Many older people, and people who have trouble bending, can't empty a front-loading washing machine by themselves. They need a laundry robot: a wheeled base with a six-axis arm that drives up to the machine, takes the wet washing out piece by piece and puts it in a basket beside it.

It works in ordinary homes, between furniture and over door sills, at 5 to 35 °C. Wet cloth will drip on it and lint will settle everywhere. Near stairs it must look after itself. Anyone in the room must be able to stop it by hand, and a power cut must not let the arm fall.

The machines it serves have a door opening of 300 mm, whose centre is 450 mm above the floor.

The maker is a small robotics firm with its own machine shop, sheet-metal corner and assembly benches. Outside suppliers offer moulding, casting, forging, extrusion, printing, rubber, springs, gears, electronics, coating and catalogue parts.

| Need | Target or limit |
|---|---|
| Yearly volume | 300 |
| Washing carried in the gripper | 0.9 kg |
| Fingertips ahead of the base's front, at 300 to 500 mm above the floor | at least 550 mm |
| Gripper opening | at least 60 mm |
| Base seen from above, bumpers included | at most 500 × 450 mm |
| Mass | at most 32 kg |
| Run time at a mean draw of 120 W | 3 h |
| Driving speed | at least 0.4 m/s |
| Bevelled door sill | 12.7 mm, the half-inch accessibility threshold |
| Rated load at full reach, any direction | doesn't tip |
| Stair edge ahead | stops before it from full speed |
| Power cut | arm holds itself and its load |
| Drips and lint | no harm to drives or electronics |

The designer's answer:

## What the washing asks of the arm

The worst case is a level, stretched arm with 0.9 kg in the fingers. The links are 285 mm to the elbow, 251 mm with a 22 mm offset to the wrist, 97 mm to the tool flange and 148 mm to the fingertips: 285 + √(251² + 22²) + 97 + 148 = 782 mm. The shoulder is 269.5 mm high and 140 mm behind the front bumper. At 500 mm height the fingertips get √(782² − 230.5²) − 140 = 607 mm ahead of it.

The load's centre is 15 mm short of the tips. It puts 0.9 × 9.81 × 0.767 = 6.8 N m on the shoulder. The arm's own weight brings that to about 24.5 N m, an estimate until the links are weighed.

## Main choices

| Question | Chosen | Alternative | Why it loses |
|---|---|---|---|
| Where the arm stands | on the base, shoulder at 270 mm | column, shoulder at 450 mm | Reach suffices without it. It lifts 6.5 kg by 180 mm; a 2 m/s² stop then adds 6.5 × 2 × 0.18 = 2.3 N m of tipping |
| Contact with the floor | four swivel castors on rigid mounts, two sprung drive wheels between them | rigid drive wheels | The castors would hold a rigid wheel off any hollow, without grip |
| Floor plate | 12.7 mm steel, about 9.7 kg | aluminium, same size | Loses 6.4 kg at 0.144 m behind the front castors' contact: 9 N m of about 14 in hand |
| Joint gear | strain wave, 100:1, hollow | planetary | 0.25° of play at the shoulder moves the fingertips 3.4 mm |
| Fingers | parallel, on one rail | pivoted | With 68 mm fingers, a 70 mm opening tilts each by 31°; a friction of 0.3 holds only to 17°, so thick cloth slides out |

## Six joints from two cartridges

Each joint is a cartridge that slides into its link: frameless motor, strain wave gear, crossed roller bearing, encoder and driver board. The large motor gives 0.38 × 100 × 0.72 = 27 N m. The small one gives 7 N m, of which its gear takes 5.4 as a cycle's mean.

| Axis | Needs, N m | Mean / peak, N m |
|---|---|---|
| Waist | about 2, to speed up the stretched arm at 1 m/s² | 27 / 37 |
| Shoulder | 24.5 held, about 26 speeding up | 27 / 37 |
| Elbow | 11.2 | 27 / 37 |
| Forearm roll | 3.3 × sin 70° = 3.1 | 5.4 / 17 |
| Wrist pitch | 3.3 | 5.4 / 17 |
| Tool roll | 0.4, cloth hanging 50 mm off the axis | 5.4 / 17 |

Shoulder, elbow and wrist pitch are forks. The near cheek is driven; the far one has a support bearing with 0.6 mm of float, so only the crossed rollers locate the drum lengthwise. A hardened pin in an arc ends the travel of each axis.

The large joints have 0.3 N m brakes on the rotor: 30 N m at the joint, over the 24.5 needed. The small cartridge has no brake.

The upper arm's spine is an aluminium beam, 25.4 × 28 mm, with pockets between 3 mm ribs. At the shoulder's peak the ribs see about 37,000 / (3 × 25.4 × 25) = 19 MPa. Thin covers close round it.

## Keeping the drive wheels on the floor

Each 150 mm wheel sits on a swing arm. On a level floor a rubber buffer on the arm's nose is squeezed by 0.5 mm, and the wheel bears about 100 N (estimate). Over a dip a long spring takes over: 0.38 N/mm × 37.5 mm = 14.3 N at the nose, or 14.3 × 128 / 84 = 22 N at the wheel, plus the weight of wheel and motor.

The wheel runs on two bearings in a carrier, so the gearmotor's axle gives torque and carries no weight. At 410°/s the rim moves at 0.54 m/s; the controller keeps to 0.5 ahead and 0.3 astern.

The front cliff sensors lead the trailing castors' contact by 63 mm. Stopping in that, with no delay counted, takes 0.5² / (2 × 0.063) = 2 m/s², or 57 N from two wheels that bear about 200 N.

Past the base's edge the controller keeps the fingers to 0.25 m/s and 1 m/s². Speeding up then takes 2 of the 14 N m or so in hand ahead, and the floor pushes up on the wheels with 2 × (22 + 10) × 0.144 = 9.2, the 10 N being the weight of wheel and motor, so the rear castors can rise only by the buffers' give, under 1 mm. A stop by the button or a power cut can't be softened, for the brakes grab by themselves. The stretched arm, about 1.5 kg m², then brings 0.5 × 1.5 × (0.25 / 0.782)² = 0.077 J. If all of it went into the base, that would nod by 0.077 / (14 − 9.2) = 0.016 rad, or 0.9°. At 1 m/s the energy would be sixteen times as much, and might tip it.

## Holding wet cloth

A servo turns one pinion between two racks: 0.8 N m / 0.010 m = 80 N, or 40 N a finger. At a friction of 0.3, lifting 0.9 kg at 3 m/s² needs 0.9 × 12.8 / 0.6 = 19 N. At 50 N peak, the 85 mm between fingertip and the middle of the rack's teeth puts 4.3 N m on a slider that bears 18.

## Materials and processes

| Pieces | Material | Process, and what it asks |
|---|---|---|
| Skirt, shell, rim, deck, arm covers | PC-ABS | moulded; drafted, thin walls |
| Band for scanner and rear sensors | PC, tinted | moulded |
| Camera pod, foot cover, rear panel, hand shell, small covers | PA12 | powder printed; no tool at 300 a year |
| Floor and support plates, castor mounts | S235 | laser cut, drilled, tapped, zinc plated |
| Drums, cheeks, spines, swing arms, fingers | 6061-T6 | milled; inside corners take a cutter |
| Barrels, turret, hand flange, motor cases, posts | 6061-T6 | turned |
| Gear housings, clamp rings | 7075-T6 | turned |
| Output flanges, rotor shafts | 42CrMo4 | turned, seats ground |
| Wheel hubs, pinion | 303 | turned; keyway broached, teeth hobbed |
| Racks | 7075-T6 | milled, teeth cut, hard anodised |
| Battery straps, socket bracket | 5052-H32 | laser cut, bent |

Motors, gear sets, bearings, seals, brakes, castors, wheels, the rail, battery, computer, radio stop buttons with their receiver, cameras and sensors are bought.

## Power and the way through the joints

The battery holds 25.2 V × 20 Ah = 504 Wh. Worn to 80%, and giving 90% of that at 5 °C (estimate), it still has 504 × 0.8 × 0.9 = 363 Wh; 15 Ah would leave 272, enough for 2.3 h. Power and CAN run through the hollow joint shafts, from the shoulder on from board to board; the waist's board has its own feed. The harness twists only on a straight length. The wrist camera's 5 mm cable is too thick for that and runs outside in clips, with a loop at the elbow.

The stop button drops two relays, which lay the drives on a dump resistor. It sits in the rear rim, 0.2 m above the floor and too low for people who have trouble bending, so the contacts of a radio receiver lie in series with it. Two radio stop buttons come in the box: the user wears one, and the other hangs in the room at a height of 1 m. A press on either, or 0.5 s without the signal of either, drops the same relays. Below 18 V the brakes close without software.

Lip seals and 0.5 mm gaps at the turning joints are meant to keep lint out. Gutters under the deck's edge and round the arm's foot drain to the floor.

## Building it and getting back in

Cartridges are built and slid into their links first. The floor plate gets wheels, castors and posts, then the support plate and the waist. Skirt, shell, band and rim follow; computer, power board, radio receiver and battery go in from above. The arm grows outward from the turret, each harness length being plugged in before its joint is closed. The deck goes on last, held by magnets; only the clips of the camera's cable follow. Under it, the battery and the base's fuses can be changed; from the shoulder outward, a joint's board lifts off behind its drum end or barrel.

## Check against the brief

| Target | Verdict |
|---|---|
| 300 a year | not shown: the processes suit it, but the shop's hours for milling, turning and assembly, and the moulds' cost spread over 300 a year, have to be worked out |
| 0.9 kg | the grip is enough, 40 N a finger for 19 needed; the shoulder's 24.5 of 27 N m is an estimate, so it and gear life are to be tested |
| Reach 550 mm | met: 607 mm at 500 mm height, more lower down |
| Opening 60 mm | met: 70 mm |
| Base 500 × 450 mm | met: 440.5 × 386 mm |
| Mass 32 kg | 28.3 kg estimated, without the added brakes; to be weighed with them |
| 3 h at 120 W | 363 / 120 = 3.0 h from a battery worn to 80%, at 5 °C; what the cold takes is an estimate and leaves nothing over, so this is to be tested |
| 0.4 m/s | met: 0.5 m/s |
| Sill 12.7 mm | skirt clears it by 2.3 mm; crossing to be tested |
| Doesn't tip | about 14 N m spare ahead and 20 astern, both estimates; these and sideways to be tested. When the brakes grab at a stop by the button or a power cut, the base may nod ahead by 0.9°, which on rigid castors lifts the rear pair by some 5 mm. That holds only at the controller's 0.25 m/s past the base's edge, and is to be tested in every direction |
| Stair edge | not shown: braking at 2 m/s² uses up the whole 63 mm, and each 10 ms of delay in sensor, computer and driver takes 5 mm more. That delay has to be worked out, and the speed lowered, though not below the 0.4 m/s asked for, or the sensors' lead lengthened to suit; then to be tested |
| Power cut | missed: the three large joints hold, but the unbraked wrist can sink, and the gripper has no brake either and can drop the cloth. The three small joints and the gripper's servo need spring-applied brakes; what their length and weight cost in shoulder torque and tipping has to be worked out |
| Drips and lint | to be tested |
| Door opening 300 mm | the gripper is 152 mm wide; reaching round inside the drum to be tested |
| Stop by hand | met by the two radio buttons, one worn and one hung at 1 m, where the rim's own is only 0.2 m up. In the 0.5 s before a lost signal drops the relays, the base goes 0.5 × 0.5 = 0.25 m at most, and the fingers past its edge 0.5 × 0.25 = 0.13 m. The radio's range in a home is to be tested |
| 5 to 35 °C | to be tested |

Trade-offs I accept, except where marked open:

- At the far end of the reach the shoulder gear works above its 16 N m rating for continuous life. Open: its life has to be worked out from the loads and speeds of a working cycle.
- The 50 mm castors need a run-up of about 0.3 m/s at a full-height sill.
- Over a dip a wheel bears only about 25 to 32 N. Open: for the 57 N of a stop at a stair edge, the two would need a friction of 0.9 or more, so a lower speed or a longer sensor lead must cover this case too.
- The outside camera cable can snag. Open: its loops need a guard, or a plug that pulls free.
- Past the base's edge the arm takes 2.7 s for 0.6 m; at 1 m/s and 3 m/s² it would take 0.9 s.

## Sinking wrist, dropped cloth

The model that follows doesn't have the brakes asked for above, on the three small joints and the gripper's servo. They hold up its release.

design.py (build123d, millimetres) builds the pieces and their assembly, and ends with product, the parts list, where each made piece names the folder of its shop programs. Its other words: bodies: what moves as one, the first standing still; joins: how the copies of a body hold; joints: a tree, each at 0 in the pose drawn; stops: copies that meet at the end of a range; couples: gears, screws, belts and cables; rolls: how it runs on the floor; springs: their two ends; cables: drawn only; order: each copy with the way it comes from, and how far; show: about six seconds of the product at work; along: threaded on before the wire is fixed; yearly: how many are made in a year; spec: the ratings, loads, sizes and flows of such a product; drives: what moves each axis; tools: tool points with their payload. Part 1 of 5:

FILE: design.py
"""Laundry robot: a wheeled base that carries a six-axis arm, a two-finger gripper and a wrist camera."""

import math
from collections import defaultdict
from dataclasses import dataclass

from build123d import *


# ---------------------------------------------------------------- axes and pose
WAIST_X, FOOT_Z, SHOULDER_RISE = -108, 146.5, 123
UPPER_ARM, UPPER_ARM_LEAD, CRANK = 285, 11.3, 49  # the elbow lies 11.3 degrees above the beam, on a crank of 49
FOREARM, FOREARM_OFFSET, PEDESTAL_LEAN = 251, 22, 19
ROLL_FACE, FLANGE = 214, 97  # output faces: J4 from the elbow, J6 from the wrist
BEAM_RISE, FOREARM_RISE, TOOL_DIP = 23.5, 23.6, 18
GRIP_GAP, GRIP_STROKE = 8, 70
SHOULDER_Z = FOOT_Z + SHOULDER_RISE
RANGES = {"waist": [-150, 150], "shoulder": [-168, 27], "elbow": [-45, 130], "forearm roll": [-100, 100],
          "wrist pitch": [FOREARM_RISE + TOOL_DIP - 70, FOREARM_RISE + TOOL_DIP + 70], "tool roll": [-120, 120]}

# ---------------------------------------------------------------- screws and fits
PITCH = {2: 0.4, 2.5: 0.45, 3: 0.5, 4: 0.7, 5: 0.8}
TAP_DRILL = {2: 1.6, 2.5: 2.05, 3: 2.5, 4: 3.3, 5: 4.2}
CLEARANCE = {2: 2.4, 2.5: 2.9, 3: 3.4, 4: 4.5, 5: 5.5}
CAP_HEAD = {2: 3.8, 2.5: 4.5, 3: 5.5, 4: 7, 5: 8.5}
KEY = {2: 1.5, 2.5: 2, 3: 2.5, 4: 3, 5: 4}
SUNK_HEAD = 2.24  # ISO 10642, times the thread
TAPPING_D, TAPPING_PILOT = 2.9, 2.3
SLIP, BEARING_SLIP, PRESS, LEAD_IN = 0.04, 0.02, 0.025, 0.4  # presses are on ground seats


# ---------------------------------------------------------------- joint cartridges, z from the output face inward
@dataclass(frozen=True)
class Cartridge:
    name: str
    gear: int  # frame size of the strain wave gear
    d: float  # of its circular spline
    gear_l: float
    spline_t: float
    bolts: float
    cup_d: float
    cup_bolts: float
    cup_screw: float
    cup_screw_l: int
    rollers: tuple  # the crossed roller bearing: bore, outside, width
    shoulders: tuple  # diameters that bear on its inner and its outer ring
    output_d: float
    output_bolts: float
    motor_d: float
    motor_bore: float
    stack_start: float
    stack: float
    brake: float  # room behind the motor
    window: float  # in the motor case, for the leads
    stop_r: float  # where the stop pin stands in the housing's lip
    stop_d: int  # hardened, ISO 8734
    stop_l: int
    mount_screw: int
    tie_screw: int
    life: float
    rated: float
    peak: float
    emergency: float
    kt: float  # of the motor, N m for an ampere of a phase's crest

    @property
    def housing_d(self):
        return self.d + 2 * SKIRT_WALL

    @property
    def seal_d(self):
        return self.output_d + 2 * SEAL[0]

    @property
    def stop_seat(self):
        return round(self.stop_d - STOP_PRESS, 2)

    @property
    def stop_groove(self):
        return self.stop_d + STOP_PLAY

    @property
    def bearing_end(self):
        return ROLLERS_Z + self.rollers[2]

    @property
    def cup_z(self):
        return self.bearing_end + RETAINER_T

    @property
    def gear_end(self):
        return self.cup_z + self.gear_l

    @property
    def web_end(self):
        return self.gear_end + 1.5 + ROTOR_BEARING[2]

    @property
    def coil_floor(self):
        return self.stack_start - END_TURNS - 1

    @property
    def collar(self):
        return self.stack_start + self.stack + 1

    @property
    def rear(self):
        return self.stack_start + self.stack + END_TURNS + self.brake + 1.5

    @property
    def board(self):
        return self.rear + BELL_T + STANDOFF

    @property
    def tube_end(self):
        return self.board - GAP


# At 100:1 and 72% the motors' 0.38 and 0.1 N m give 27 and 7 N m; the peaks of 37 and 17 take 8.9 and 5.4 A. The gears bear "life" all day long at 2000 rpm, "rated" as the mean of a cycle,
# "peak" when speeding up, and "emergency" in a stop by the button. The shoulder is over "life" only at the far end of a reach, and slow there.
# They are flat component sets, 60 x 12.5 and 50 x 11, with no bearing or case: housing, clamp ring and output flange are made round them and a crossed roller bearing.
LARGE = Cartridge("Large", gear=17, d=60, gear_l=12.5, spline_t=5, bolts=54, cup_d=43, cup_bolts=19.5, cup_screw=4, cup_screw_l=10, rollers=(25, 41, 8), shoulders=(28.5, 35.5), output_d=40, output_bolts=34,
                  motor_d=50, motor_bore=30, stack_start=37.5, stack=10, brake=8, window=14, stop_r=27, stop_d=4, stop_l=12, mount_screw=35, tie_screw=25, life=16, rated=27, peak=37, emergency=71, kt=0.058)
SMALL = Cartridge("Small", gear=14, d=50, gear_l=11, spline_t=4.5, bolts=44, cup_d=35, cup_bolts=15.5, cup_screw=2.5, cup_screw_l=8, rollers=(20, 31, 5), shoulders=(21.8, 27.5), output_d=30, output_bolts=25,
                  motor_d=38, motor_bore=24, stack_start=32.5, stack=6, brake=0, window=9, stop_r=20.5, stop_d=3, stop_l=10, mount_screw=30, tie_screw=20, life=5.4, rated=5.4, peak=17, emergency=35, kt=0.044)
RATIO = 100
GAP, LIP_END = 0.5, 4  # between links that turn; inner face of the lip that a cartridge is screwed to
PILOT_D, PILOT_H, PILOT_DEPTH, DOWEL_D, DOWEL_L, OUTPUT_DOWEL_L, DOWEL_SEAT, DOWEL_HOLE = 18, 2, 2.3, 3, 8, 6, 2.98, 3.1
ROLLERS_Z, RETAINER_T, CLAMP_LIP, SEAL, TIE_SINK = 6, 1.5, 2, (3, 2.5), 4  # the seal's section: across, along
SKIRT_WALL, SKIRT_REACH, GEAR_SLIP = 1, 4, 0.02  # the housing's skirt goes so far over the motor case, and centres it on the gear within 0.02
CUP_BORE, CUP_BOSS_T, CUP_AT, BEARING_BOSS = 11, 2, range(0, 360, 45), 24
STOP_AT, STOP_REACH, STOP_DEPTH, STOP_PLAY, STOP_BEYOND = 90, 2, 2.3, 1, 2  # a pin in the lip runs in an arc in the driven piece, which ends about 3 degrees beyond the range
STOP_PRESS, STOP_SLIP, STOP_TAIL_AT = 0.02, 0.1, range(STOP_AT, 360, 120)  # the gear housing backs the pin's tail, whichever way round it is tied to the motor case
ROTOR_BEARING, FORK_BEARING = (12, 21, 5), (15, 24, 5)  # 6801, 6802
END_TURNS, BELL_T, STANDOFF, WAVE_W, WASHER_T = 4, 3, 6, 5, 0.5
SHAFT_BORE, SHAFT_END_D, SHAFT_SEAT_D, COLLAR_D, COLLAR_W = 9, 11, 16, 18, 1.5
TUBE_D, TUBE_WALL, TUBE_SEAT, TUBE_BUSH_L, LINER_D, MAGNET_D, MAGNET_T = 7.938, 0.9, 8, 5, 6, 15, 2.5
HARNESS_D, FORE_HARNESS_D, LEAD_CLAMP = 3, 2.4, (2.4, 8, 0.7)  # a clamp's length along the lead, its width and its wall
LEAD_LIFT, LEAD_ASIDE = 1, 0.9  # the thick harness lies so far over the board, and either so far off the axis, to bend clear of the liner's rim
WINDOW_W = 11  # the leads leave the motor case here
BOARD_D, BOARD_T, BOARD_BORE, BOARD_BOLTS, BOARD_NOTCH = 49, 1.6, 12, 43, 19.5
BUS_IN, BUS_OUT, BUS_R, MOTOR_PLUG, HALL_PLUG, MOUTH = 120, 240, 17.5, (14, -2), (4.5, -15), 4.2  # the board's sockets, and how far a mouth lies from a socket's middle
BELL_BOLTS, BRAKE_BOLTS, BRAKE_D = 55, 33, 40
MOUNT_AT, TIE_AT, STANDOFF_AT, BRAKE_AT = range(0, 360, 60), (30, 150, 270), (60, 180, 300), (90, 210, 330)
OUTPUT_AT, DOWEL_AT = range(30, 360, 60), 180


# ---------------------------------------------------------------- forks and drums
@dataclass(frozen=True)
class Fork:
    name: str
    axis: str
    size: Cartridge
    drum_d: float
    span: float  # from the middle to a cheek's inner face
    radius: float
    thick: float
    base: float  # from the axis to the face that bolts to the link
    half: float  # half the height of that face
    screw: int
    screw_y: float
    dowels: tuple  # in a cheek's base: across, and from its inner face
    lead: float  # diameter of the harness

    @property
    def end_spacer(self):
        return round(2 * self.span - GAP - DRUM_END_T - self.size.board - BOARD_T)

    @property
    def cable_hole(self):
        return self.base - CHEEK_POCKET / 2 + 1


CHEEK_DOWELS = ((-6, 10), (6, 10))
SHOULDER_FORK = Fork("Shoulder", "shoulder", LARGE, 66, 40.5, 33, 16.5, 34, 18, 4, 11.5, CHEEK_DOWELS, HARNESS_D)
ELBOW_FORK = Fork("Elbow", "elbow", LARGE, 66, 40.5, 33, 13.5, 34, 23, 4, 11.5, CHEEK_DOWELS, HARNESS_D)
WRIST_FORK = Fork("Wrist", "wrist pitch", SMALL, 56, 31.5, 32.5, 11.5, 30, 16, 3, 9, (), FORE_HARNESS_D)
CAP_D, CAP_T, CHEEK_EDGE = 56, 1.5, 1.2
CHEEK_POCKET, CHEEK_WEB, CHEEK_SCREW_Z, CHEEK_CABLE_Z, CHEEK_CABLE_D, CLAMP_X = 42, 6, 5.5, 6.8, 5.5, 16
FLOAT, FAR_WEB = 0.6, 7.5  # room behind the far cheek's bearing, twice what the drum's stack scatters
DRUM_END_T, DRUM_END_SEAT, DRUM_END_BORE = 2.9, 3.5, 11
SADDLE_X, SADDLE_T, SADDLE_W, SADDLE_L, SADDLE_SCREWS = 38, 5, 84, 44, (72, 30)  # the shoulder drum's foot
PAD_X, PAD_W, PAD_L, PAD_SCREWS = 40, 40, 40, (26, 28)  # the elbow drum's pad
SADDLE_DOWELS, PAD_DOWELS, FOOT_DOWELS = ((-36, 0), (36, 0)), ((-16.5, 0), (16.5, 0)), ((0, -38), (0, 38))
WRIST_PAD_W, WRIST_PAD_L = 34, 40
VENT = (130, 38.5, 2.2)  # in the wrist drum: angle, z, diameter
CABLE_Y, CABLE_HOLE, CENTRE_HOLE, SLEEVE_WALL = 14, 6.5, 8, 0.5  # the harness leaves a drum on the far side of the middle
FOOT_D, FOOT_SIDE, FOOT_T, FOOT_BOLTS = 66, 86, 6, 70  # 4 x M5 on a 70 square
TURRET_D, TURRET_T = 88, 6
WAIST_Z = SHOULDER_Z - SADDLE_X - TURRET_T

# ---------------------------------------------------------------- upper arm and forearm
BRIDGE_T, BRIDGE_HALF, BRIDGE_SCREWS = 6, 54, (14, 16)
SPINE_DOWELS = ((0, -10.5), (0, 10.5))
SLOT_L, SLOT_W, SLOT_R, SLOT_FROM = {"Shoulder": 10, "Elbow": 14}, 7, 3.4, 10  # in a bridge, for the harness; it begins so far outside the cheek's inner face
BRIDGE_RIB, RIB_T = ((-39, -13, 3), (-14, -14.5), (14, -14.5, 3)), 6  # carries the shoulder's torque from the drive cheek to the spine
UPPER_SPINE, FORE_SPINE = (25.4, 28), (19.05, 31)  # wide, high
SPINE_WEB, SPINE_RIB, POCKET_R = 3, 3, 3.5
UPPER_TRUSS, FORE_TRUSS = (82, 27, 5), (85, 19, 3)  # first pocket, pitch, count
COVER_WALL, COVER_EDGE, COVER_SEAM, COVER_DRAFT = 2, 4, 0.1, 0.8
SHUT_OFF, GATE_ROOM, ROOM_PAST = 3.5, 0.6, 5  # the lean of an opening's edge where a mould's halves shut; room for a gate's vestige; a cover's room runs so far past its ends
NEAR_BOSS, FAR_BOSS, BOSS_FLOOR = 5.8, 9.2, 2.5
UPPER_W, UPPER_H, FORE_W, FORE_H, FLARE_W = 40, 36, 38, 40, 104
PEDESTAL_T, PEDESTAL_FRONT, PEDESTAL_BACK, PEDESTAL_L, PEDESTAL_SCREWS = 10, 21, 25, 48, 18
BARREL_D, BARREL_END, PLUG_D, PLUG_FLOOR, PLUG_RIM, PLUG_SCREWS = 63, 61, 59, 3, 8.5, 24
RADIAL_Z, RADIAL_AT, RADIAL_SINK = 56.5, range(45, 360, 90), 0.15
TRAY_W, TRAY_L, TRAY_Z, TRAY_TOP = 22, 38, 30, 29.5
FORE_STOP_AT = 330  # J4's stop pin, whose arc so keeps clear of the yoke's groove
FUSE_BOARD, FUSE_BOARD_AT, FUSE_TAPE_T = (27, 28), (104, 21), 1  # on the forearm's spine, between the cover's bosses
FUSE_SOCKETS = {"elbow": (-8.5, 6.2), "wrist": (8.5, 6.2), "outlet": (9.6, -9.2)}
OUTLET_HOLE, OUTLET_X = 4.5, 8  # in a barrel's plug, beside the harness
YOKE_D, YOKE_T = 62, FOREARM - WRIST_FORK.base - ROLL_FACE
PLUG_END = BARREL_END + PLUG_FLOOR
ELBOW_A, ELBOW_B = UPPER_ARM * math.cos(math.radians(UPPER_ARM_LEAD)), UPPER_ARM * math.sin(math.radians(UPPER_ARM_LEAD))

# ---------------------------------------------------------------- gripper, z from the tool flange
HAND_D, HAND_WALL, HAND_FLANGE_T, HAND_STEP, SPACER_L, SPACER_BOLTS, HAND_SEAM = 62, 2, 6, 3, 60, 50, 0.3
WING_HALF, WING_END_R, WING_START, RAIL_PLATE_T = 76, 9, 47, 4
SPACER_AT = (72, 108, 252, 288)
SERVO_D, SERVO_L, SERVO_BOLTS, SERVO_PILOT, SERVO_SHAFT = 42, 44, 32, 23, 6
SERVO_PLUG, SERVO_PLUG_AT, SERVO_PLUG_Z, SERVO_SOCKET = (8, 10, 9), -30, 48, 2.5  # in the servo's side, near its face
MOUNT_H, MOUNT_T, MOUNT_HALF, MOUNT_LEG, MOUNT_SCREW_X, MOUNT_SINK, MOUNT_DOWEL_X = 11.5, 4.5, (29, 16), (13, 8), 24.5, 2.7, 17
MODULE, TEETH, PINION_W, BACKLASH, PINION_HUB, PINION_SCREW_Z = 1, 20, 5, 0.08, (13, 4.2), 2.5
RAIL_W, RAIL_H, RAIL_L, RAIL_SUNK, RAIL_PLAY, RAIL_HOLES = 9, 6.5, 150, 0.5, 0.12, range(-70, 71, 20)  # MGN9
SLIDER_FROM, SLIDER_L, SLIDER_W, SLIDER_H, SLIDER_HOLES = 0.2, 39.9, 20, 10, (16, 15)  # MGN9H
RACK_FROM, RACK_TO, RACK_END, RACK_BACK, RACK_H, RACK_GAPS = -39.5, 5, 14, 17, 5.5, range(-13, 2)
RACK_POST, RACK_SCREWS, RACK_SCREW_Y, POST_R, POST_PLAY = (-23, -9, 12, RACK_BACK), (-20.5, -11.5), 14.5, 2, 0.4
FINGER_TOP, FINGER_W, FINGER_RIB, FINGER_ROOT, FINGER_TIP, FINGER_BASE, FINGER_PAD = 148, 17, 9, 13, 4, 5, (36, 2)
FINGER_LIP, ROOT_R = (2, 3), 3.2  # the lips that locate rack and slider: wide, high
CAMERA, CAMERA_Y, CAMERA_Z, CAMERA_SCREWS = (42, 42, 23), 75, 6, 20
BRACKET_T, BRACKET_SEAT, BRACKET_SCREWS = 4, 33, (35, 45)
PLATE_Z = HAND_FLANGE_T + SPACER_L
FACE_Z, SERVO_Z, RACK_TOP = PLATE_Z + RAIL_PLATE_T, PLATE_Z - MOUNT_H, PLATE_Z - GAP
RAIL_Z = FACE_Z - RAIL_SUNK
FINGER_Z = RAIL_Z + SLIDER_H
SLIDER_X = SLIDER_FROM + SLIDER_L / 2
PITCH_R, PINION_Z = MODULE * TEETH / 2, RACK_TOP - PINION_W - PINION_HUB[1]


# ---------------------------------------------------------------- base covers; the robot drives toward -x
@dataclass(frozen=True)
class Plan:
    front: float
    rear: float
    half: float
    front_cut: tuple
    rear_cut: float
    front_r: float
    rear_r: float


SHELL_PLAN = Plan(-236, 191.5, 193, (72, 60), 54, 73, 33)
SKIRT_PLAN = Plan(-245.5, 190, 190, (84, 63), 51, 75, 33)
RIM_PLAN = Plan(-210, 191.5, 193, (66, 58), 54, 66, 33)
DECK_PLAN = Plan(-161, 166, 158, (67, 59), 41, 46, 28)
SKIRT_Z, SHELL_Z, BAND_Z, RIM_Z, SLOPE_Z, LEDGE_Z, DECK_Z = 15, 29, 151, 171, 181, 209, 217
BAND_TILT, SHELL_TAPER, RIM_EDGE = 1.5, 2.6, 3
WALL, SHELL_WALL, BAND_WALL, SLOPE_WALL, TONGUE_H, TAB_T = 2.5, 3.5, 2.3, 3.6, 2.5, 3
INSIDE_R, KNEE_R = WALL / 2, 3  # inside corners between walls, and behind the rim's crease
ARCH, ARCH_Z = (232, 178), 50  # length at the foot and at the top
PANEL, PANEL_Z, PANEL_MAGNETS = (190, 166), 74, 60
PANEL_RIBS = (181, 30, 64, 3)  # their ends, place, underside and thickness
BUMPER_T, BUMPER_Z, BUMPER_TO, BUMPER_LEAD = 2.5, (16, 27), -175, 20
REAR_BUMPER_FROM, REAR_BUMPER_LEAD = 125, 36
STRIP_L, STRIP_H, STRIP_Z, STRIP_T, STRIP_LEAD = 244, 2, 176, 1.2, 118
BUTTON_Z, BUTTON_D, MICROPHONE, RESET_HOLE = 199, 19, (4, 177), (90, 122)
TROUGH_R, TROUGH_DEPTH, NOTCH = 1130, 3.4, (8, 90)
GATE_POCKET, DECK_GATE_X = 8, (DECK_PLAN.front + DECK_PLAN.rear) / 2  # in the rim, beside each of the deck's gates
LEDGE_W, LEDGE_LIP, DRAIN_D, DRAINS = 8, 2, 4, ((161, -75), (161, 75), (0, -153), (0, 153))
FOOT_COVER_W, FOOT_COVER_REAR, FOOT_COVER_R, FOOT_COVER_Z, DECK_CABLE, GROMMET_D = 78, -40, 17, 223, (-54, 20), 13
GUTTER_W, GUTTER_Z, GUTTER_FRONT, SPOUT, HOSE_D = 5, (204, 210.5), -150, (-120, 41.5), 6  # round the foot cover
POD_FRONT, POD_W, POD_TOP, POD_SCREW_Z, POD_SCREW_Y, POD_BOSS_H = -217, 78, 220, 201, 28, 9
EYE, EYE_Z, EYE_LENSES, EYE_SCREWS = (16, 46, 16), 206, (-10, 0, 10), 38  # the driving camera

# ---------------------------------------------------------------- chassis
FLOOR_TOP, FLOOR_T, PLATE_T, FLOOR_INSET, SHEET_T, BEND_R = 46, 12.7, 6.35, 9.5, 1.52, 2
FLOOR_Z, SUPPORT_Z, COVER_POST_L = FLOOR_TOP - FLOOR_T, FOOT_Z - PLATE_T, LEDGE_Z - WALL - FOOT_Z
WHEEL_D, WHEEL_W, TRACK, WHEEL_WEB, WHEEL_OFFSET, WHEEL_BOLTS, HUB_PILOT = 150, 30, 320, 6, 4, 28, 16  # the web begins so far outside the tread's middle
AXLE_X = -22  # the middle of the base, between front and rear castors
GEARMOTOR_D, GEARMOTOR_BOLTS, GEARMOTOR_PILOT, AXLE_D, AXLE_L = 36, 28, 22, 8, 30
AXLE_KEY, KEYWAY_TO, AXLE_PLAY = (3, 14, 1.2), 5.4, 0.1  # DIN 6885 A 3 x 3 x 14: wide, long, proud. With that play the axle gives torque and carries no weight
CARRIER_D, CARRIER_T, CARRIER_L, CARRIER_BARREL, CARRIER_BOLTS, CARRIER_PILOT, CARRIER_RECESS = 50, 4, 28, 30, 42, (35, 1.5), 5
HUB_END, HUB_FLANGE, HUB_RELIEF, HUB_GROOVE = -2.8, (36, 5), (12, 17), (14.3, 1.1, -1.3)  # the relief's diameter and start; the groove's diameter, width and start, for DIN 471 15 x 1
SWING_Y, SWING_T, PIVOT_X, PIVOT_D, EAR_T, PIVOT_PLAY = 124, 12, 62, 8, 8, 0.2
PIVOT_BLOCK, PIVOT_SLOT, PIVOT_SCREW_X, LUG_R = (40, 16), 25, 16, 8
NOSE_X, TOE_R, BELLY_Z, BUFFER, BUFFER_SQUEEZE, SPRING_SEAT = -66, 3.4, 54, (15, 15), 0.5, (25, 1.2)
SPRING_WIRE, SPRING_D, SPRING_COILS, SPRING_FREE = 1.4, 20, 16, 112  # 0.38 N/mm, 14 N as fitted
CASTOR_D, CASTOR_W, CASTOR_H, CASTOR_TRAIL, CASTOR_SIDE, CASTOR_HOLES, CASTOR_PLATE, CASTOR_ROOM = 50, 18, 66, 16, 50, 38, 2.5, 44
FRONT_CASTOR, REAR_CASTOR, BEAM_BOLTS = (-182, 107), (138, 110), (34, 100)
PAD_FEET, PAD_EDGE = ((101, 147), (88, 124), (151, 58)), 6.5  # a rear castor's three spacers stand round its swivelling room
BATTERY, BATTERY_X, BATTERY_PLAY, STRAP_W, STRAP_FOOT, STRAPS_X, BATTERY_WAY = (100, 130, 123), 92, 0.75, 20, 20, (56, 92), (39, 88)
FOAM_T, FOAM_SQUEEZE, FOAM_AT, BUFFER_H, BUFFER_STUD = 5, 1.5, ((56, 45), (112, 45)), 4.5, 8
SOCKET_X, SOCKET_Z, SOCKET_Y, SOCKET_HOLE, SOCKET_BRACKET, SOCKET_SCREWS = 173, 59, 14, 8.3, (26, 70, 23), (153, 27)
POWER_BOARD, POWER_AT, POWER_HOLES = (90, 110), (-10, 70), (82, 102)
RECEIVER_AT, RECEIVER_HOLES, RECEIVER_H = (72, 123), (62, 18), 36  # of the radio stop; it goes in between the power board and a tab of the rim
WHEEL_DRIVER_AT, WHEEL_DRIVER_HOLES, RESISTOR_AT, RESISTOR_HOLES, FAN_AT, FAN_HOLES = (-105, 0), (72, 40), (-100, -88), (40, 22), (-105, -82), 32
COMPUTER_AT, COMPUTER_HOLES, SCANNER_X, SCANNER_HOLES, CABLE_WAY = (-10, -72), (116, 76), -186, (26, 46), (-17, 2)
CLIFF_SENSOR, REAR_SENSOR, REAR_SENSOR_Y, REAR_EYES, GASKET_T = (10, 20, 8), (10, 20, 5), 85, 3, 1
POST_D, LEAD_HOLE, LIMITER_WALL, LIMITER_FLANGE, DECK_MAGNET = 12.7, 10, 1, 1.2, (10, 1.5)


def both_sides(*points):
    return [(x, side * y) for x, y in points for side in (-1, 1)]


# The cliff sensors on the left or right, from the nose back: x, y, turn, and the height of their seat under the skirt
CLIFF_SENSORS = [(-229, 119, -27, SHELL_Z - WALL), (-135, 175.5, 90, FLOOR_Z - WALL), (138, 168.5, 45, FLOOR_Z - WALL), (174.5, 50, 0, FLOOR_Z - WALL)]
CLIFF_LEADS, HOSE_AT = [(-190, 28), (-120, 150), (110, 158), (162, 53)], (FAN_AT[0], -FAN_AT[1])
POSTS, COVER_POSTS, DECK_POSTS = both_sides((-148, 58), (-62, 58), (85, 97)), both_sides((-108, 118), (120, 120)), [(25, 0)]
NOSE_POSTS = both_sides((NOSE_X, SWING_Y))
BATTERY_STOPS = both_sides(*[(BATTERY_X + end * (BATTERY[0] + BUFFER[0]) / 2, 43) for end in (-1, 1)])
SKIRT_SCREWS, SHELL_SCREWS = both_sides((-219, 55), (-110, 176), (100, 176), (174, 20)), both_sides((-140, 168), (130, 166))
CASTOR_CROWN, PAD_TOP, MAGNET_Z = CASTOR_H - 10, CASTOR_H + PLATE_T, FLOOR_Z + 4.8
AXLE_Z, CARRIER_Y, PIVOT_Z, SPRING_L = WHEEL_D / 2, SWING_Y + SWING_T / 2, FLOOR_Z - PIVOT_BLOCK[1] / 2, COVER_POST_L + BUFFER[1] - BUFFER_SQUEEZE
NOSE_Z, HUB_L = SUPPORT_Z - SPRING_L - SPRING_SEAT[1], TRACK / 2 + WHEEL_OFFSET - CARRIER_Y
TOE = (NOSE_X - 8, NOSE_Z - TOE_R)
STRAP_HALF, STRAP_H = BATTERY[1] / 2 + BATTERY_PLAY, BATTERY[2] + FOAM_T - FOAM_SQUEEZE
STRAP_SCREW_Y, BATTERY_TOP = STRAP_HALF + STRAP_FOOT - 6.25, FLOOR_TOP + STRAP_H
EAR_Y = SWING_T / 2 + PIVOT_PLAY + EAR_T / 2
PIVOT_GRIP, CLIP_GROOVE = 2 * EAR_Y + EAR_T + 0.1, (6, 0.8)


# ================================================================ helpers
def polar(r, angle):
    return r * math.cos(math.radians(angle)), r * math.sin(math.radians(angle))


def bolt_circle(d, angles):
    return [polar(d / 2, angle) for angle in angles]


def corners(length, width, at=(0, 0)):
    return [(at[0] + i * length / 2, at[1] + k * width / 2) for i in (-1, 1) for k in (-1, 1)]


def over(z):
    """A face at that height, for holes that go down."""
    return Plane.XY.offset(z)


def under(z):
    """A face at that height, for holes that go up."""
    return Plane((0, 0, z), (1, 0, 0), (0, 0, -1))


def spots(plane, points):
    """Places on a face; on a level one, points are the piece's own x and y."""
    turn = -1 if plane.z_dir.Z < -0.999 else 1
    return Locations(*[plane.location * Pos(x, turn * y) for x, y in points])


def section(*points):
    """The half section (r, z) of a round piece."""
    return Face(Wire.make_polygon([(r, 0, z) for r, z in points]))


def ring(bore, outside, z0, z1):
    return section((bore / 2, z0), (outside / 2, z0), (outside / 2, z1), (bore / 2, z1))


def bore(*points):
    """Cuts a round hole of this wall (r, depth) at the current places."""
    wall = [(r, -depth) for r, depth in points]
    add(Solid.revolve(section((0, wall[0][1]), *wall, *([(0, wall[-1][1])] if wall[-1][0] else [])), 360, Axis.Z), mode=Mode.SUBTRACT)


def drilled(d, depth):
    bore((d / 2, 0), (d / 2, depth))


def pointed(d, depth, drill_point=140):
    bore((d / 2, 0), (d / 2, depth), (0, depth + d / 2 / math.tan(math.radians(drill_point / 2))))


def tapped(d, screw_in):
    """A blind thread for a screw that goes so far in, with the tap drill's run-on and point."""
    thread, core = round(screw_in + 2 * PITCH[d], 1), TAP_DRILL[d] / 2
    floor = round(thread + 2 * PITCH[d], 1)
    bore((d / 2, 0), (d / 2, thread), (core, thread), (core, floor), (0, floor + core * math.tan(math.radians(20))))


def countersunk(d, depth, sink=0):
    head, hole = SUNK_HEAD * d / 2 + sink, CLEARANCE[d] / 2
    bore((head, 0), (hole, head - hole), (hole, depth))


def counterbored(d, head_depth, depth):
    head, hole = (CAP_HEAD[d] + 0.5) / 2, CLEARANCE[d] / 2
    bore((head, 0), (head, head_depth), (hole, head_depth), (hole, depth))


def for_limiter(d, depth):
    """A hole in a moulding for the steel sleeve that takes a screw's clamping force."""
    drilled(d + 2 * LIMITER_WALL + 0.2, depth)


def seat(d, depth):
    """A bored seat with its lead-in."""
    bore((d / 2 + LEAD_IN, 0), (d / 2, LEAD_IN), (d / 2, depth))


def block(x0, x1, y0, y1, z0, z1, r=0, mode=Mode.ADD):
    """A box between these faces, its upright edges rounded."""
    with BuildSketch(over(z0), mode=Mode.PRIVATE) as sketch:
        with Locations(((x0 + x1) / 2, (y0 + y1) / 2)):
            RectangleRounded(x1 - x0, y1 - y0, r) if r else Rectangle(x1 - x0, y1 - y0)
    extrude(sketch.sketch, z1 - z0, mode=mode)


def rounded(plane, *points):
    """A polygon whose corners (x, y, r) are rounded."""
    with BuildSketch(plane, mode=Mode.PRIVATE) as sketch:
        flat = [p[:2] for p in points]
        area = sum(a[0] * b[1] - a[1] * b[0] for a, b in zip(flat, flat[1:] + flat[:1]))
        Polygon(*(flat if area > 0 else flat[::-1]), align=None)
        for x, y, *r in points:
            if r:
                fillet(sketch.vertices().sort_by_distance((x, y, 0))[0], r[0])
    return sketch.sketch


def blended(face, r):
    """The face with its inside corners filled to that radius, as an end mill leaves them."""
    return Face(face.outer_wire().offset_2d(r).offset_2d(-r))


def mirrored(*points):
    """Corners on the -y side, followed by their images on the +y side."""
    return [*points, *[(x, -y, *r) for x, y, *r in reversed(points)]]


def outline(plan, plane, inset=0):
    """A base cover's outline: an octagon with round corners."""
    x, y = plan.front_cut
    shape = rounded(Plane.XY, *mirrored((plan.front, y - plan.half, plan.front_r), (plan.front + x, -plan.half, plan.front_r),
                                        (plan.rear - plan.rear_cut, -plan.half, plan.rear_r), (plan.rear, plan.rear_cut - plan.half, plan.rear_r))).face()
    return (Face(shape.outer_wire().offset_2d(-inset)) if inset else shape).moved(plane.location)


def tapered(*sections):
    return Solid.make_loft([face.faces()[0].outer_wire() for face in sections], ruled=True)


def level_edges(builder, z):
    return builder.edges().filter_by_position(Axis.Z, z - 0.01, z + 0.01)


def dowel_holes(plane, points, drill_point=140):
    """Blind slip holes for the dowels of the next piece."""
    with spots(plane, points):
        pointed(DOWEL_HOLE, DOWEL_L / 2 + 0.5, drill_point)


def output_holes(size, axis, z1, sunk):
    """What every driven piece has in its face z = 0: a pilot bore, six screw holes, a hole for the dowel and the arc for the stop pin."""
    start, end = STOP_ARCS[axis]
    with spots(under(0), [(0, 0)]):
        seat(PILOT_D + SLIP, PILOT_DEPTH)
    with spots(under(0), bolt_circle(size.output_bolts, [DOWEL_AT])):
        drilled(DOWEL_HOLE, z1)
    with spots(over(z1), bolt_circle(size.output_bolts, OUTPUT_AT)):
        countersunk(3, z1) if sunk else drilled(CLEARANCE[3], z1)
    with BuildSketch(mode=Mode.PRIVATE) as groove:
        SlotArc(Edge.make_circle(size.stop_r, start_angle=0, end_angle=end - start), size.stop_groove, rotation=start)
    extrude(groove.sketch, STOP_DEPTH, dir=(0, 0, 1), mode=Mode.SUBTRACT)


def cartridge_seat(size, z1, seat_d=None):
    """The bore that takes a cartridge, and the lip that it is screwed to, which holds the seal."""
    with spots(over(z1), [(0, 0)]):
        if seat_d:
            seat(seat_d, DRUM_END_SEAT)
            drilled(size.housing_d + SLIP, z1 - LIP_END)
        else:
            seat(size.housing_d + SLIP, z1 - LIP_END)
        drilled(size.seal_d, z1)
    with spots(under(GAP), [(0, 0)]):
        seat(size.seal_d, LIP_END - GAP)
    with spots(under(GAP), bolt_circle(size.bolts, MOUNT_AT)):
        countersunk(3, LIP_END - GAP)
    with spots(under(GAP), [polar(size.stop_r, STOP_AT)]):
        drilled(size.stop_seat, LIP_END - GAP)


# ================================================================ joint cartridges
def make_gear_housing(size):
    """One bore centres clamp ring, circular spline and motor case, in line with the seat of the crossed rollers."""
    r, skirt, race, stop, end = size.housing_d / 2, (size.d + GEAR_SLIP) / 2, (size.rollers[1] + BEARING_SLIP) / 2, size.shoulders[1] / 2, size.gear_end + SKIRT_REACH
    with BuildPart() as housing:
        revolve(section((size.output_d / 2 + GAP, LIP_END), (r - LEAD_IN, LIP_END), (r, LIP_END + LEAD_IN), (r, end), (skirt + 0.3, end), (skirt, end - 0.3), (skirt, size.bearing_end),
                        (race + LEAD_IN, size.bearing_end), (race, size.bearing_end - LEAD_IN), (race, ROLLERS_Z), (stop, ROLLERS_Z), (stop, LIP_END + GAP), (size.output_d / 2 + GAP, LIP_END + GAP)), Axis.Z)
        with spots(under(LIP_END), bolt_circle(size.bolts, MOUNT_AT)):
            drilled(CLEARANCE[3], size.bearing_end - LIP_END)
        with spots(under(LIP_END), bolt_circle(size.bolts, TIE_AT)):
            counterbored(2.5, TIE_SINK, size.bearing_end - LIP_END)
        with spots(under(LIP_END), bolt_circle(2 * size.stop_r, STOP_TAIL_AT)):
            drilled(size.stop_d + STOP_SLIP, size.bearing_end - LIP_END)
    return housing.part


def bolt_holes(size, z, depth):
    """For the screws that pass from the lip and from the housing into the motor case."""
    for d, angles in ((3, MOUNT_AT), (2.5, TIE_AT)):
        with spots(over(z), bolt_circle(size.bolts, angles)):
            drilled(CLEARANCE[d], depth)


def make_clamp_ring(size):
    """Holds the bearing's outer ring in, and carries the circular spline."""
    r, room, z0, z1 = (size.d - SLIP) / 2, size.cup_d / 2 + 1.2, size.bearing_end, size.gear_end - size.spline_t
    with BuildPart() as clamp:
        revolve(section((size.shoulders[1] / 2, z0), (r - LEAD_IN, z0), (r, z0 + LEAD_IN), (r, z1), (room, z1), (room, z0 + CLAMP_LIP), (size.shoulders[1] / 2, z0 + CLAMP_LIP)), Axis.Z)
        bolt_holes(size, z1, z1 - z0)
    return clamp.part


def make_output_flange(size):
    """The crossed rollers are pressed on its hub, and its spigot centres the flexspline."""
    r, hub, stop, spigot, end = size.output_d / 2, (size.rollers[0] + 0.01) / 2, size.shoulders[0] / 2, (CUP_BORE - GEAR_SLIP) / 2, size.cup_z + CUP_BOSS_T
    with BuildPart() as flange:
        revolve(section((TUBE_SEAT / 2, -PILOT_H), (PILOT_D / 2 - LEAD_IN, -PILOT_H), (PILOT_D / 2, LEAD_IN - PILOT_H), (PILOT_D / 2, 0), (r - LEAD_IN, 0), (r, LEAD_IN), (r, LIP_END), (stop, LIP_END),
                        (stop, ROLLERS_Z), (hub, ROLLERS_Z), (hub, size.bearing_end - 0.3), (hub - 0.3, size.bearing_end), (spigot, size.bearing_end), (spigot, end - 0.3), (spigot - 0.3, end), (TUBE_SEAT / 2, end)), Axis.Z)
        with spots(under(0), bolt_circle(size.output_bolts, OUTPUT_AT)):
            drilled(3, LIP_END)
        with spots(under(0), bolt_circle(size.output_bolts, [DOWEL_AT])):
            drilled(DOWEL_SEAT, LIP_END)
        with spots(over(size.bearing_end), bolt_circle(size.cup_bolts, CUP_AT)):
            tapped(size.cup_screw, size.cup_screw_l - CUP_BOSS_T - RETAINER_T)
    return flange.part


def make_retainer(size):
    """Between flexspline and output flange; its rim holds the bearing's inner ring on."""
    with BuildPart() as retainer:
        revolve(ring(CUP_BORE + 0.3, size.shoulders[0], 0, RETAINER_T), Axis.Z)
        with spots(over(RETAINER_T), bolt_circle(size.cup_bolts, CUP_AT)):
            drilled(CLEARANCE[size.cup_screw], RETAINER_T)
    return retainer.part


def make_motor_case(size):
    r, web, race, stator = size.d / 2, size.gear_end, (ROTOR_BEARING[1] + BEARING_SLIP) / 2, (size.motor_d + SLIP) / 2
    with BuildPart() as case:
        revolve(section((9.2, web), (r - LEAD_IN, web), (r, web + LEAD_IN), (r, size.rear), (stator + LEAD_IN, size.rear), (stator, size.rear - LEAD_IN),
                        (stator, size.stack_start), (stator - 1, size.stack_start), (stator - 1, size.web_end), (race + LEAD_IN, size.web_end),
                        (race, size.web_end - LEAD_IN), (race, web + 1.5), (9.2, web + 1.5)), Axis.Z)
        revolve(ring(BEARING_BOSS, 2 * stator - 2, size.coil_floor, size.web_end), Axis.Z, mode=Mode.SUBTRACT)  # the coils' ends lie round the bearing
        with spots(under(web), bolt_circle(size.bolts, MOUNT_AT)):
            tapped(3, size.mount_screw + GAP - web)
        with spots(under(web), bolt_circle(size.bolts, TIE_AT)):
            tapped(2.5, size.tie_screw + LIP_END + TIE_SINK - web)
        with spots(over(size.rear), bolt_circle(BELL_BOLTS, TIE_AT) if size.brake else bolt_circle(BOARD_BOLTS, STANDOFF_AT)):
            tapped(2.5, 5)
        block(0, r + 1, -WINDOW_W / 2, WINDOW_W / 2, size.rear - size.window, size.rear, mode=Mode.SUBTRACT)
    return case.part


def make_end_bell(size):
    z, r, race, spigot = size.rear, (size.d - SLIP) / 2, (ROTOR_BEARING[1] + BEARING_SLIP) / 2, size.motor_d / 2
    floor = z + ROTOR_BEARING[2] + WASHER_T
    with BuildPart() as bell:
        revolve(section((race + LEAD_IN, z), (spigot - 1.5, z), (spigot - 1.5, z - 1.2), (spigot - LEAD_IN, z - 1.2), (spigot, z - 1.2 + LEAD_IN), (spigot, z), (r, z),
                        (r, z + BELL_T - LEAD_IN), (r - LEAD_IN, z + BELL_T), (race + 2, z + BELL_T), (race + 2, floor + 1), (9.2, floor + 1), (9.2, floor), (race, floor), (race, z + LEAD_IN)), Axis.Z)
        with spots(over(z + BELL_T), bolt_circle(BOARD_BOLTS, STANDOFF_AT)):
            drilled(2.5 if size.brake else CLEARANCE[2.5], BELL_T + 1.2)
        if size.brake:
            with spots(over(z + BELL_T), bolt_circle(BELL_BOLTS, TIE_AT) + bolt_circle(BRAKE_BOLTS, BRAKE_AT)):
                drilled(2.7, BELL_T)
        block(spigot - 5, r + 6, -WINDOW_W / 2, WINDOW_W / 2, z - 2, z + BELL_T, r=3, mode=Mode.SUBTRACT)
    return bell.part


def make_rotor_shaft(size):
    front, rear = size.gear_end - WAVE_W - GAP, size.rear + ROTOR_BEARING[2] + GAP
    end, race, hub, c = SHAFT_END_D / 2, (ROTOR_BEARING[0] + 0.01) / 2, (SHAFT_SEAT_D + PRESS) / 2, 0.25
    with BuildPart() as shaft:
        revolve(section((SHAFT_BORE / 2, front), (end + PRESS / 2 - c, front), (end + PRESS / 2, front + c), (end + PRESS / 2, front + WAVE_W), (race - c, front + WAVE_W), (race, front + WAVE_W + c),
                        (race, size.web_end), (7.3, size.web_end), (hub, size.web_end + 1.2), (hub, size.collar), (COLLAR_D / 2, size.collar), (COLLAR_D / 2, size.collar + COLLAR_W),
                        (hub, size.collar + COLLAR_W), (hub, size.rear - 1.2), (7.3, size.rear), (race, size.rear), (race, rear - c), (race - c, rear), (SHAFT_BORE / 2, rear)), Axis.Z)
    return shaft.part


def make_cable_tube(size):
    with BuildPart() as tube:
        revolve(ring(TUBE_D - 2 * TUBE_WALL, TUBE_D, 0, size.tube_end), Axis.Z)
    return tube.part


def make_driver_board():
    with BuildPart() as board:
        with BuildSketch():
            Circle(BOARD_D / 2)
            Circle(BOARD_BORE / 2, mode=Mode.SUBTRACT)
            with Locations((BOARD_NOTCH + 5, 0)):
                RectangleRounded(10, WINDOW_W, 1.5, mode=Mode.SUBTRACT)
            with Locations(*bolt_circle(BOARD_BOLTS, STANDOFF_AT)):
                Circle(2.7 / 2, mode=Mode.SUBTRACT)
        extrude(amount=BOARD_T)
    return board.part


def make_ring(bore_d, outside, z0, z1):
    """Magnet rings, washers and the like."""
    with BuildPart() as plain:
        revolve(ring(bore_d, outside, z0, z1), Axis.Z)
    return plain.part


def make_stator(size):
    z0, z1, inner, outer = size.stack_start, size.stack_start + size.stack, size.motor_bore / 2, size.motor_d / 2
    with BuildPart() as stator:
        revolve(ring(size.motor_bore, size.motor_d, z0, z1), Axis.Z)
        with BuildSketch(over(z0 - END_TURNS)):  # twelve coils
            with PolarLocations((inner + outer) / 2 - 0.6, 12):
                RectangleRounded(outer - inner - 3, inner * 0.48, 1.5)
        extrude(amount=size.stack + 2 * END_TURNS)
    return stator.part


def make_rotor(size):
    return make_ring(SHAFT_SEAT_D, size.motor_bore - 0.8, size.stack_start - 1, size.collar)


def make_lip_seal(size):
    return make_ring(size.output_d, size.seal_d, LIP_END - SEAL[1], LIP_END)


def make_roller_ring(size, inner):
    """One ring of the crossed roller bearing; the rollers lie in the V between the two."""
    (bore_d, outside, width), z0, z1 = size.rollers, ROLLERS_Z, size.bearing_end
    r, race, z, v = (bore_d if inner else outside) / 2, (bore_d + outside) / 4 - 0.5 + (-0.05 if inner else 0.05), (z0 + z1) / 2, width / 5
    c = 0.3 if inner else -0.3
    with BuildPart() as half:
        revolve(section((r + c, z0), (race, z0), (race, z - v), (race + v, z), (race, z + v), (race, z1), (r + c, z1), (r, z1 - 0.3), (r, z0 + 0.3)), Axis.Z)
    return half.part


def make_circular_spline(size):
    with BuildPart() as spline:
        revolve(ring(size.cup_d + 0.2, size.d, size.gear_end - size.spline_t, size.gear_end), Axis.Z)
        bolt_holes(size, size.gear_end, size.spline_t)
    return spline.part


def make_flexspline(size):
    z, r, boss, end = size.cup_z, size.cup_d / 2, size.cup_bolts / 2 + size.cup_screw, size.gear_end - GAP
    with BuildPart() as cup:
        revolve(section((CUP_BORE / 2, z), (boss, z), (boss, z + 1.2), (r - 0.6, z + 1.2), (r, z + 1.8), (r, end), (r - 0.6, end), (r - 0.6, z + 1.8), (boss, z + 1.8),
                        (boss, z + CUP_BOSS_T), (CUP_BORE / 2, z + CUP_BOSS_T)), Axis.Z)
        with spots(over(z + CUP_BOSS_T), bolt_circle(size.cup_bolts, CUP_AT)):
            drilled(CLEARANCE[size.cup_screw], CUP_BOSS_T)
    return cup.part


def make_wave_generator(size):
    z1, r = size.gear_end - GAP, size.cup_d / 2 - 0.7
    z0 = z1 - WAVE_W
    with BuildPart() as cam:
        revolve(section((SHAFT_END_D / 2, z0), (8, z0), (8, z0 + 1.5), (r - 5, z0 + 1.5), (r - 5, z0), (r, z0), (r, z1), (SHAFT_END_D / 2, z1)), Axis.Z)
    return cam.part


def make_brake_body():
    z, r = LARGE.rear, BRAKE_D / 2
    with BuildPart() as brake:
        revolve(section((11, z), (r, z), (r, z - 9), (12, z - 9), (12, z - 7.5), (r - 1, z - 7.5), (r - 1, z - 5.5), (11, z - 5.5)), Axis.Z)
        with spots(over(z), bolt_circle(BRAKE_BOLTS, BRAKE_AT)):
            drilled(2.5, 4.5)
    return brake.part


def make_brake_disc():
    z, hub = LARGE.rear, LARGE.collar + COLLAR_W
    with BuildPart() as disc:
        revolve(section((SHAFT_SEAT_D / 2, hub), (10.5, hub), (10.5, z - 7.4), (BRAKE_D / 2 - 1.5, z - 7.4), (BRAKE_D / 2 - 1.5, z - 5.6), (SHAFT_SEAT_D / 2, z - 5.6)), Axis.Z)
    return disc.part


# ================================================================ drums, forks and barrels, in their cartridge's frame
def make_arm_foot():
    bottom = WAIST_Z - FOOT_Z
    with BuildPart() as foot:
        revolve(section((0, GAP), (FOOT_D / 2, GAP), (FOOT_D / 2, bottom), (0, bottom)), Axis.Z)
        block(-FOOT_SIDE / 2, FOOT_SIDE / 2, -FOOT_SIDE / 2, FOOT_SIDE / 2, bottom - FOOT_T, bottom, r=8)
        cartridge_seat(LARGE, bottom)
        with spots(over(bottom), corners(FOOT_BOLTS, FOOT_BOLTS)):
            drilled(CLEARANCE[5], FOOT_T)
        with spots(over(bottom), FOOT_DOWELS):
            drilled(DOWEL_SEAT, FOOT_T)
    return foot.part


def make_turret():
    r = TURRET_D / 2
    with BuildPart() as turret:
        revolve(section((CENTRE_HOLE / 2, 0), (r - LEAD_IN, 0), (r, LEAD_IN), (r, TURRET_T - 1), (r - 1, TURRET_T), (CENTRE_HOLE / 2, TURRET_T)), Axis.Z)
        output_holes(LARGE, "waist", TURRET_T, sunk=True)
        with spots(over(TURRET_T), SADDLE_DOWELS):
            drilled(DOWEL_HOLE, TURRET_T)
        with spots(over(TURRET_T), corners(*SADDLE_SCREWS)):
            drilled(4, TURRET_T)
    return turret.part

def drum(fork, pad, length):
    """A tube for a cartridge, with a pad of that outline toward +x."""
    end = 2 * fork.span - GAP
    with BuildPart() as tube:
        revolve(section((0, GAP), (fork.drum_d / 2, GAP), (fork.drum_d / 2, end), (0, end)), Axis.Z)
        with BuildSketch(over(fork.span - length / 2)) as sketch:
            Circle(fork.drum_d / 2)
            add(pad)
            add(blended(sketch.face(), 6.6))
        extrude(amount=length)
        cartridge_seat(fork.size, end, fork.size.housing_d + 1)
    return tube.part


def pad_face(fork, x):
    """The pad's face: its x runs across the drum, its y along it from the middle."""
    return Plane((x, 0, fork.span), (0, 1, 0), (1, 0, 0))


def make_shoulder_drum():
    fork, ear = SHOULDER_FORK, SADDLE_X - SADDLE_T
    with BuildPart() as housing:
        add(drum(fork, rounded(Plane.XY, *mirrored((0, -20), (ear, -20), (ear, -SADDLE_W / 2), (SADDLE_X, -SADDLE_W / 2))), SADDLE_L))
        with spots(pad_face(fork, SADDLE_X), corners(*SADDLE_SCREWS)):
            drilled(CLEARANCE[4], SADDLE_T)
        with spots(pad_face(fork, SADDLE_X), SADDLE_DOWELS):
            drilled(DOWEL_SEAT, SADDLE_T)
        with BuildSketch(pad_face(fork, SADDLE_X)):  # the harness comes up here
            with Locations((0, CABLE_Y / 2)):
                SlotCenterToCenter(CABLE_Y, CENTRE_HOLE, rotation=90)
        extrude(amount=-10, mode=Mode.SUBTRACT)
    return housing.part


def make_elbow_drum():
    with BuildPart() as housing:
        add(drum(ELBOW_FORK, rounded(Plane.XY, *mirrored((0, -PAD_W / 2), (PAD_X, -PAD_W / 2))), PAD_L))
        with spots(pad_face(ELBOW_FORK, PAD_X), corners(*PAD_SCREWS)):
            tapped(4, 6.2)
        dowel_holes(pad_face(ELBOW_FORK, PAD_X), PAD_DOWELS)
        with spots(pad_face(ELBOW_FORK, PAD_X), [(0, CABLE_Y)]):
            drilled(CABLE_HOLE, 12)
    return housing.part


def make_wrist_drum():
    x = FLANGE - PLUG_END
    with BuildPart() as housing:
        add(drum(WRIST_FORK, rounded(Plane.XY, *mirrored((0, -WRIST_PAD_W / 2), (x, -WRIST_PAD_W / 2))), WRIST_PAD_L))
        with spots(pad_face(WRIST_FORK, x), [(-PLUG_SCREWS / 2, 0), (PLUG_SCREWS / 2, 0)]):
            tapped(4, 5)
        with spots(pad_face(WRIST_FORK, x), [(0, CABLE_Y)]):
            drilled(CABLE_HOLE, 10)
        with Locations(Plane((*polar(WRIST_FORK.drum_d / 2, VENT[0]), VENT[1]), (0, 0, 1), (*polar(1, VENT[0]), 0))):
            drilled(VENT[2], 3)
    return housing.part


def make_drum_end(size):
    """Shuts a drum and carries the far cheek's bearing. It slides into its seat and is screwed to spacers on the board. z = 0 is the drum's end face"""
    r, race, top = (size.housing_d + 1 - SLIP) / 2, (FORK_BEARING[0] + 0.01) / 2, GAP + FORK_BEARING[2]
    with BuildPart() as end:
        revolve(section((6.5, -DRUM_END_T), (r - LEAD_IN, -DRUM_END_T), (r, LEAD_IN - DRUM_END_T), (r, 0), (8.8, 0), (8.8, GAP), (race, GAP), (race, top - LEAD_IN), (race - LEAD_IN, top),
                        (DRUM_END_BORE / 2, top), (DRUM_END_BORE / 2, 1 - DRUM_END_T)), Axis.Z)
        with spots(over(0), bolt_circle(BOARD_BOLTS, STANDOFF_AT)):
            countersunk(2.5, DRUM_END_T, RADIAL_SINK)
    return end.part


def cheek_outline(fork):
    reach = math.hypot(fork.base, fork.half)
    x, y = polar(fork.radius, math.degrees(math.atan2(fork.half, fork.base) + math.acos(fork.radius / reach)))
    with BuildSketch(mode=Mode.PRIVATE) as sketch:
        with BuildLine():
            Polyline((x, -y), (fork.base, -fork.half), (fork.base, fork.half), (x, y))
            ThreePointArc((x, y), (-fork.radius, 0), (x, -y))
        make_face()
    return sketch.sketch


def make_cheek(fork, driven):
    """One side of a fork, z outward from its inner face. The near one is driven and takes the harness from the hollow shaft; the far one has the bearing."""
    base = Plane((fork.base, 0, 0), (0, 1, 0), (1, 0, 0))
    with BuildPart() as cheek:
        extrude(cheek_outline(fork), fork.thick)
        chamfer(cheek.faces().sort_by(Axis.Z)[-1].edges(), CHEEK_EDGE)
        with spots(over(fork.thick), [(0, 0)]):
            drilled(CAP_D + 0.2, CAP_T)
            drilled(CHEEK_POCKET, fork.thick - (CHEEK_WEB if driven else FAR_WEB))
        if driven:
            output_holes(fork.size, fork.axis, CHEEK_WEB, sunk=False)
            with spots(under(0), [(0, 0)]):
                drilled(PILOT_D + SLIP, CHEEK_WEB)
            with spots(base, [(0, CHEEK_CABLE_Z)]):
                pointed(CHEEK_CABLE_D, fork.cable_hole)
        else:
            with spots(under(0), [(0, 0)]):
                seat(FORK_BEARING[1] + BEARING_SLIP, FORK_BEARING[2] + FLOAT)
                drilled(FORK_BEARING[1] - 2.5, fork.thick)
        with spots(base, [(-fork.screw_y, CHEEK_SCREW_Z), (fork.screw_y, CHEEK_SCREW_Z)]):
            tapped(fork.screw, 8 if fork.screw == 4 else 5)
        if fork.dowels:
            dowel_holes(base, fork.dowels)
    return cheek.part


def make_joint_cap():
    with BuildPart() as cap:
        revolve(section((0, 0), (CAP_D / 2, 0), (CAP_D / 2, CAP_T - 0.6), (CAP_D / 2 - 0.6, CAP_T), (0, CAP_T)), Axis.Z)
    return cap.part


def radial_places(r):
    return [Plane((*polar(r, angle), RADIAL_Z), (0, 0, 1), (*polar(1, angle), 0)).location for angle in RADIAL_AT]


def make_barrel(window):
    """The housing of a roll joint; the forearm's has a window for the lead tray."""
    r, fit, seal, plug, step = BARREL_D / 2, (SMALL.housing_d + SLIP) / 2, SMALL.seal_d / 2, (PLUG_D + SLIP) / 2, BARREL_END - PLUG_RIM
    with BuildPart() as barrel:
        revolve(section((seal + LEAD_IN, GAP), (r - 0.8, GAP), (r, GAP + 0.8), (r, BARREL_END - 0.8), (r - 0.8, BARREL_END), (plug + LEAD_IN, BARREL_END), (plug, BARREL_END - LEAD_IN),
                        (plug, step), (plug - 0.4, step), (plug - 0.4, 12), (fit, 10), (fit, LIP_END), (seal, LIP_END), (seal, GAP + LEAD_IN)), Axis.Z)
        with spots(under(GAP), bolt_circle(SMALL.bolts, MOUNT_AT)):
            countersunk(3, LIP_END - GAP)
        with spots(under(GAP), [polar(SMALL.stop_r, FORE_STOP_AT if window else STOP_AT)]):
            drilled(SMALL.stop_seat, LIP_END - GAP)
        with Locations(*radial_places(r)):
            countersunk(2.5, 3.5, RADIAL_SINK)
        if window:
            with BuildSketch(Plane((r, 0, TRAY_Z), (0, 1, 0), (1, 0, 0))):
                RectangleRounded(TRAY_W, TRAY_L - 2, 3.5)
            extrude(amount=-7, mode=Mode.SUBTRACT)
    return barrel.part


def make_barrel_plug():
    r, inside, front = PLUG_D / 2, BOARD_D / 2 + 0.7, BARREL_END - PLUG_RIM
    with BuildPart() as plug:
        revolve(section((inside, front), (r - LEAD_IN, front), (r, front + LEAD_IN), (r, BARREL_END + 0.5), (r - 2.5, PLUG_END), (0, PLUG_END), (0, BARREL_END), (inside, BARREL_END)), Axis.Z)
        with spots(under(BARREL_END), [(-PLUG_SCREWS / 2, 0), (PLUG_SCREWS / 2, 0)]):
            countersunk(4, PLUG_FLOOR)
        with spots(under(BARREL_END), [(0, CABLE_Y)]):
            drilled(CABLE_HOLE, PLUG_FLOOR)
        with spots(under(BARREL_END), [(OUTLET_X, CABLE_Y)]):
            drilled(OUTLET_HOLE, PLUG_FLOOR)
        with Locations(*radial_places(r)):
            drilled(2.5, 4.5)
    return plug.part


def make_lead_tray():
    """Fills the forearm barrel's window, and holds the socket of the outside lead."""
    with BuildPart() as tray:
        with BuildSketch(Plane((TRAY_TOP, 0, TRAY_Z), (0, 1, 0), (1, 0, 0))):
            RectangleRounded(TRAY_W - 0.1, TRAY_L - 2.1, 3.5)
        extrude(amount=-3)
        with BuildSketch(Plane((TRAY_TOP, 0, TRAY_Z + 9), (0, 1, 0), (1, 0, 0))):
            Rectangle(8, 6)
        extrude(amount=-3, mode=Mode.SUBTRACT)
    return tray.part


def make_wrist_yoke():
    """On J4's output; +x points to the drive cheek."""
    fork = WRIST_FORK
    with BuildPart() as yoke:
        with BuildSketch() as sketch:
            Circle(YOKE_D / 2)
            RectangleRounded(2 * (fork.span + fork.thick) - 1, 2 * fork.half, 3)
            fillet([v for v in sketch.vertices() if abs(abs(v.Y) - fork.half) < 0.01 and abs(v.X) < fork.span], 7)
        extrude(amount=YOKE_T)
        output_holes(SMALL, "forearm roll", YOKE_T, sunk=True)
        with spots(over(YOKE_T), [(0, 0)]):
            drilled(CENTRE_HOLE, YOKE_T)
        with spots(under(0), corners(2 * (fork.span + CHEEK_SCREW_Z), 2 * fork.screw_y)):
            countersunk(3, YOKE_T)
        with BuildSketch(over(YOKE_T)):  # the harness lies in this groove
            SlotCenterPoint(((fork.span + CHEEK_CABLE_Z) / 2, 0), (0, 0), 5)
        extrude(amount=-4, mode=Mode.SUBTRACT)
    return yoke.part


# ================================================================ upper arm and forearm, x along the link, z up
def station(x, z, tilt=0):
    """A plane across a link."""
    way = polar(1, tilt)
    return Plane((x, 0, z), (0, 1, 0), (way[0], 0, way[1]))


def on_crank(back):
    x, z = polar(back, CRANK)
    return ELBOW_A - x, ELBOW_B - z


def bridge_screws(fork):
    return corners(2 * (fork.span + CHEEK_SCREW_Z), 2 * fork.screw_y)


def bridge_dowels(fork):
    return [(side * (fork.span + z), y) for y, z in fork.dowels for side in (-1, 1)]


def bridge_slot(fork, inset=0):
    with BuildSketch(mode=Mode.PRIVATE) as slot:
        with Locations((SLOT_L[fork.name] / 2 - fork.span - SLOT_FROM, 0)):
            RectangleRounded(SLOT_L[fork.name] - 2 * inset, SLOT_W - 2 * inset, SLOT_R - inset)
    return slot.sketch


def make_slot_liner(fork):
    """Keeps the harness off the edges of a bridge's slot"""
    with BuildPart() as liner:
        extrude(bridge_slot(fork, SLIP / 2), BRIDGE_T)
        extrude(bridge_slot(fork, SLEEVE_WALL), BRIDGE_T, mode=Mode.SUBTRACT)
    return liner.part
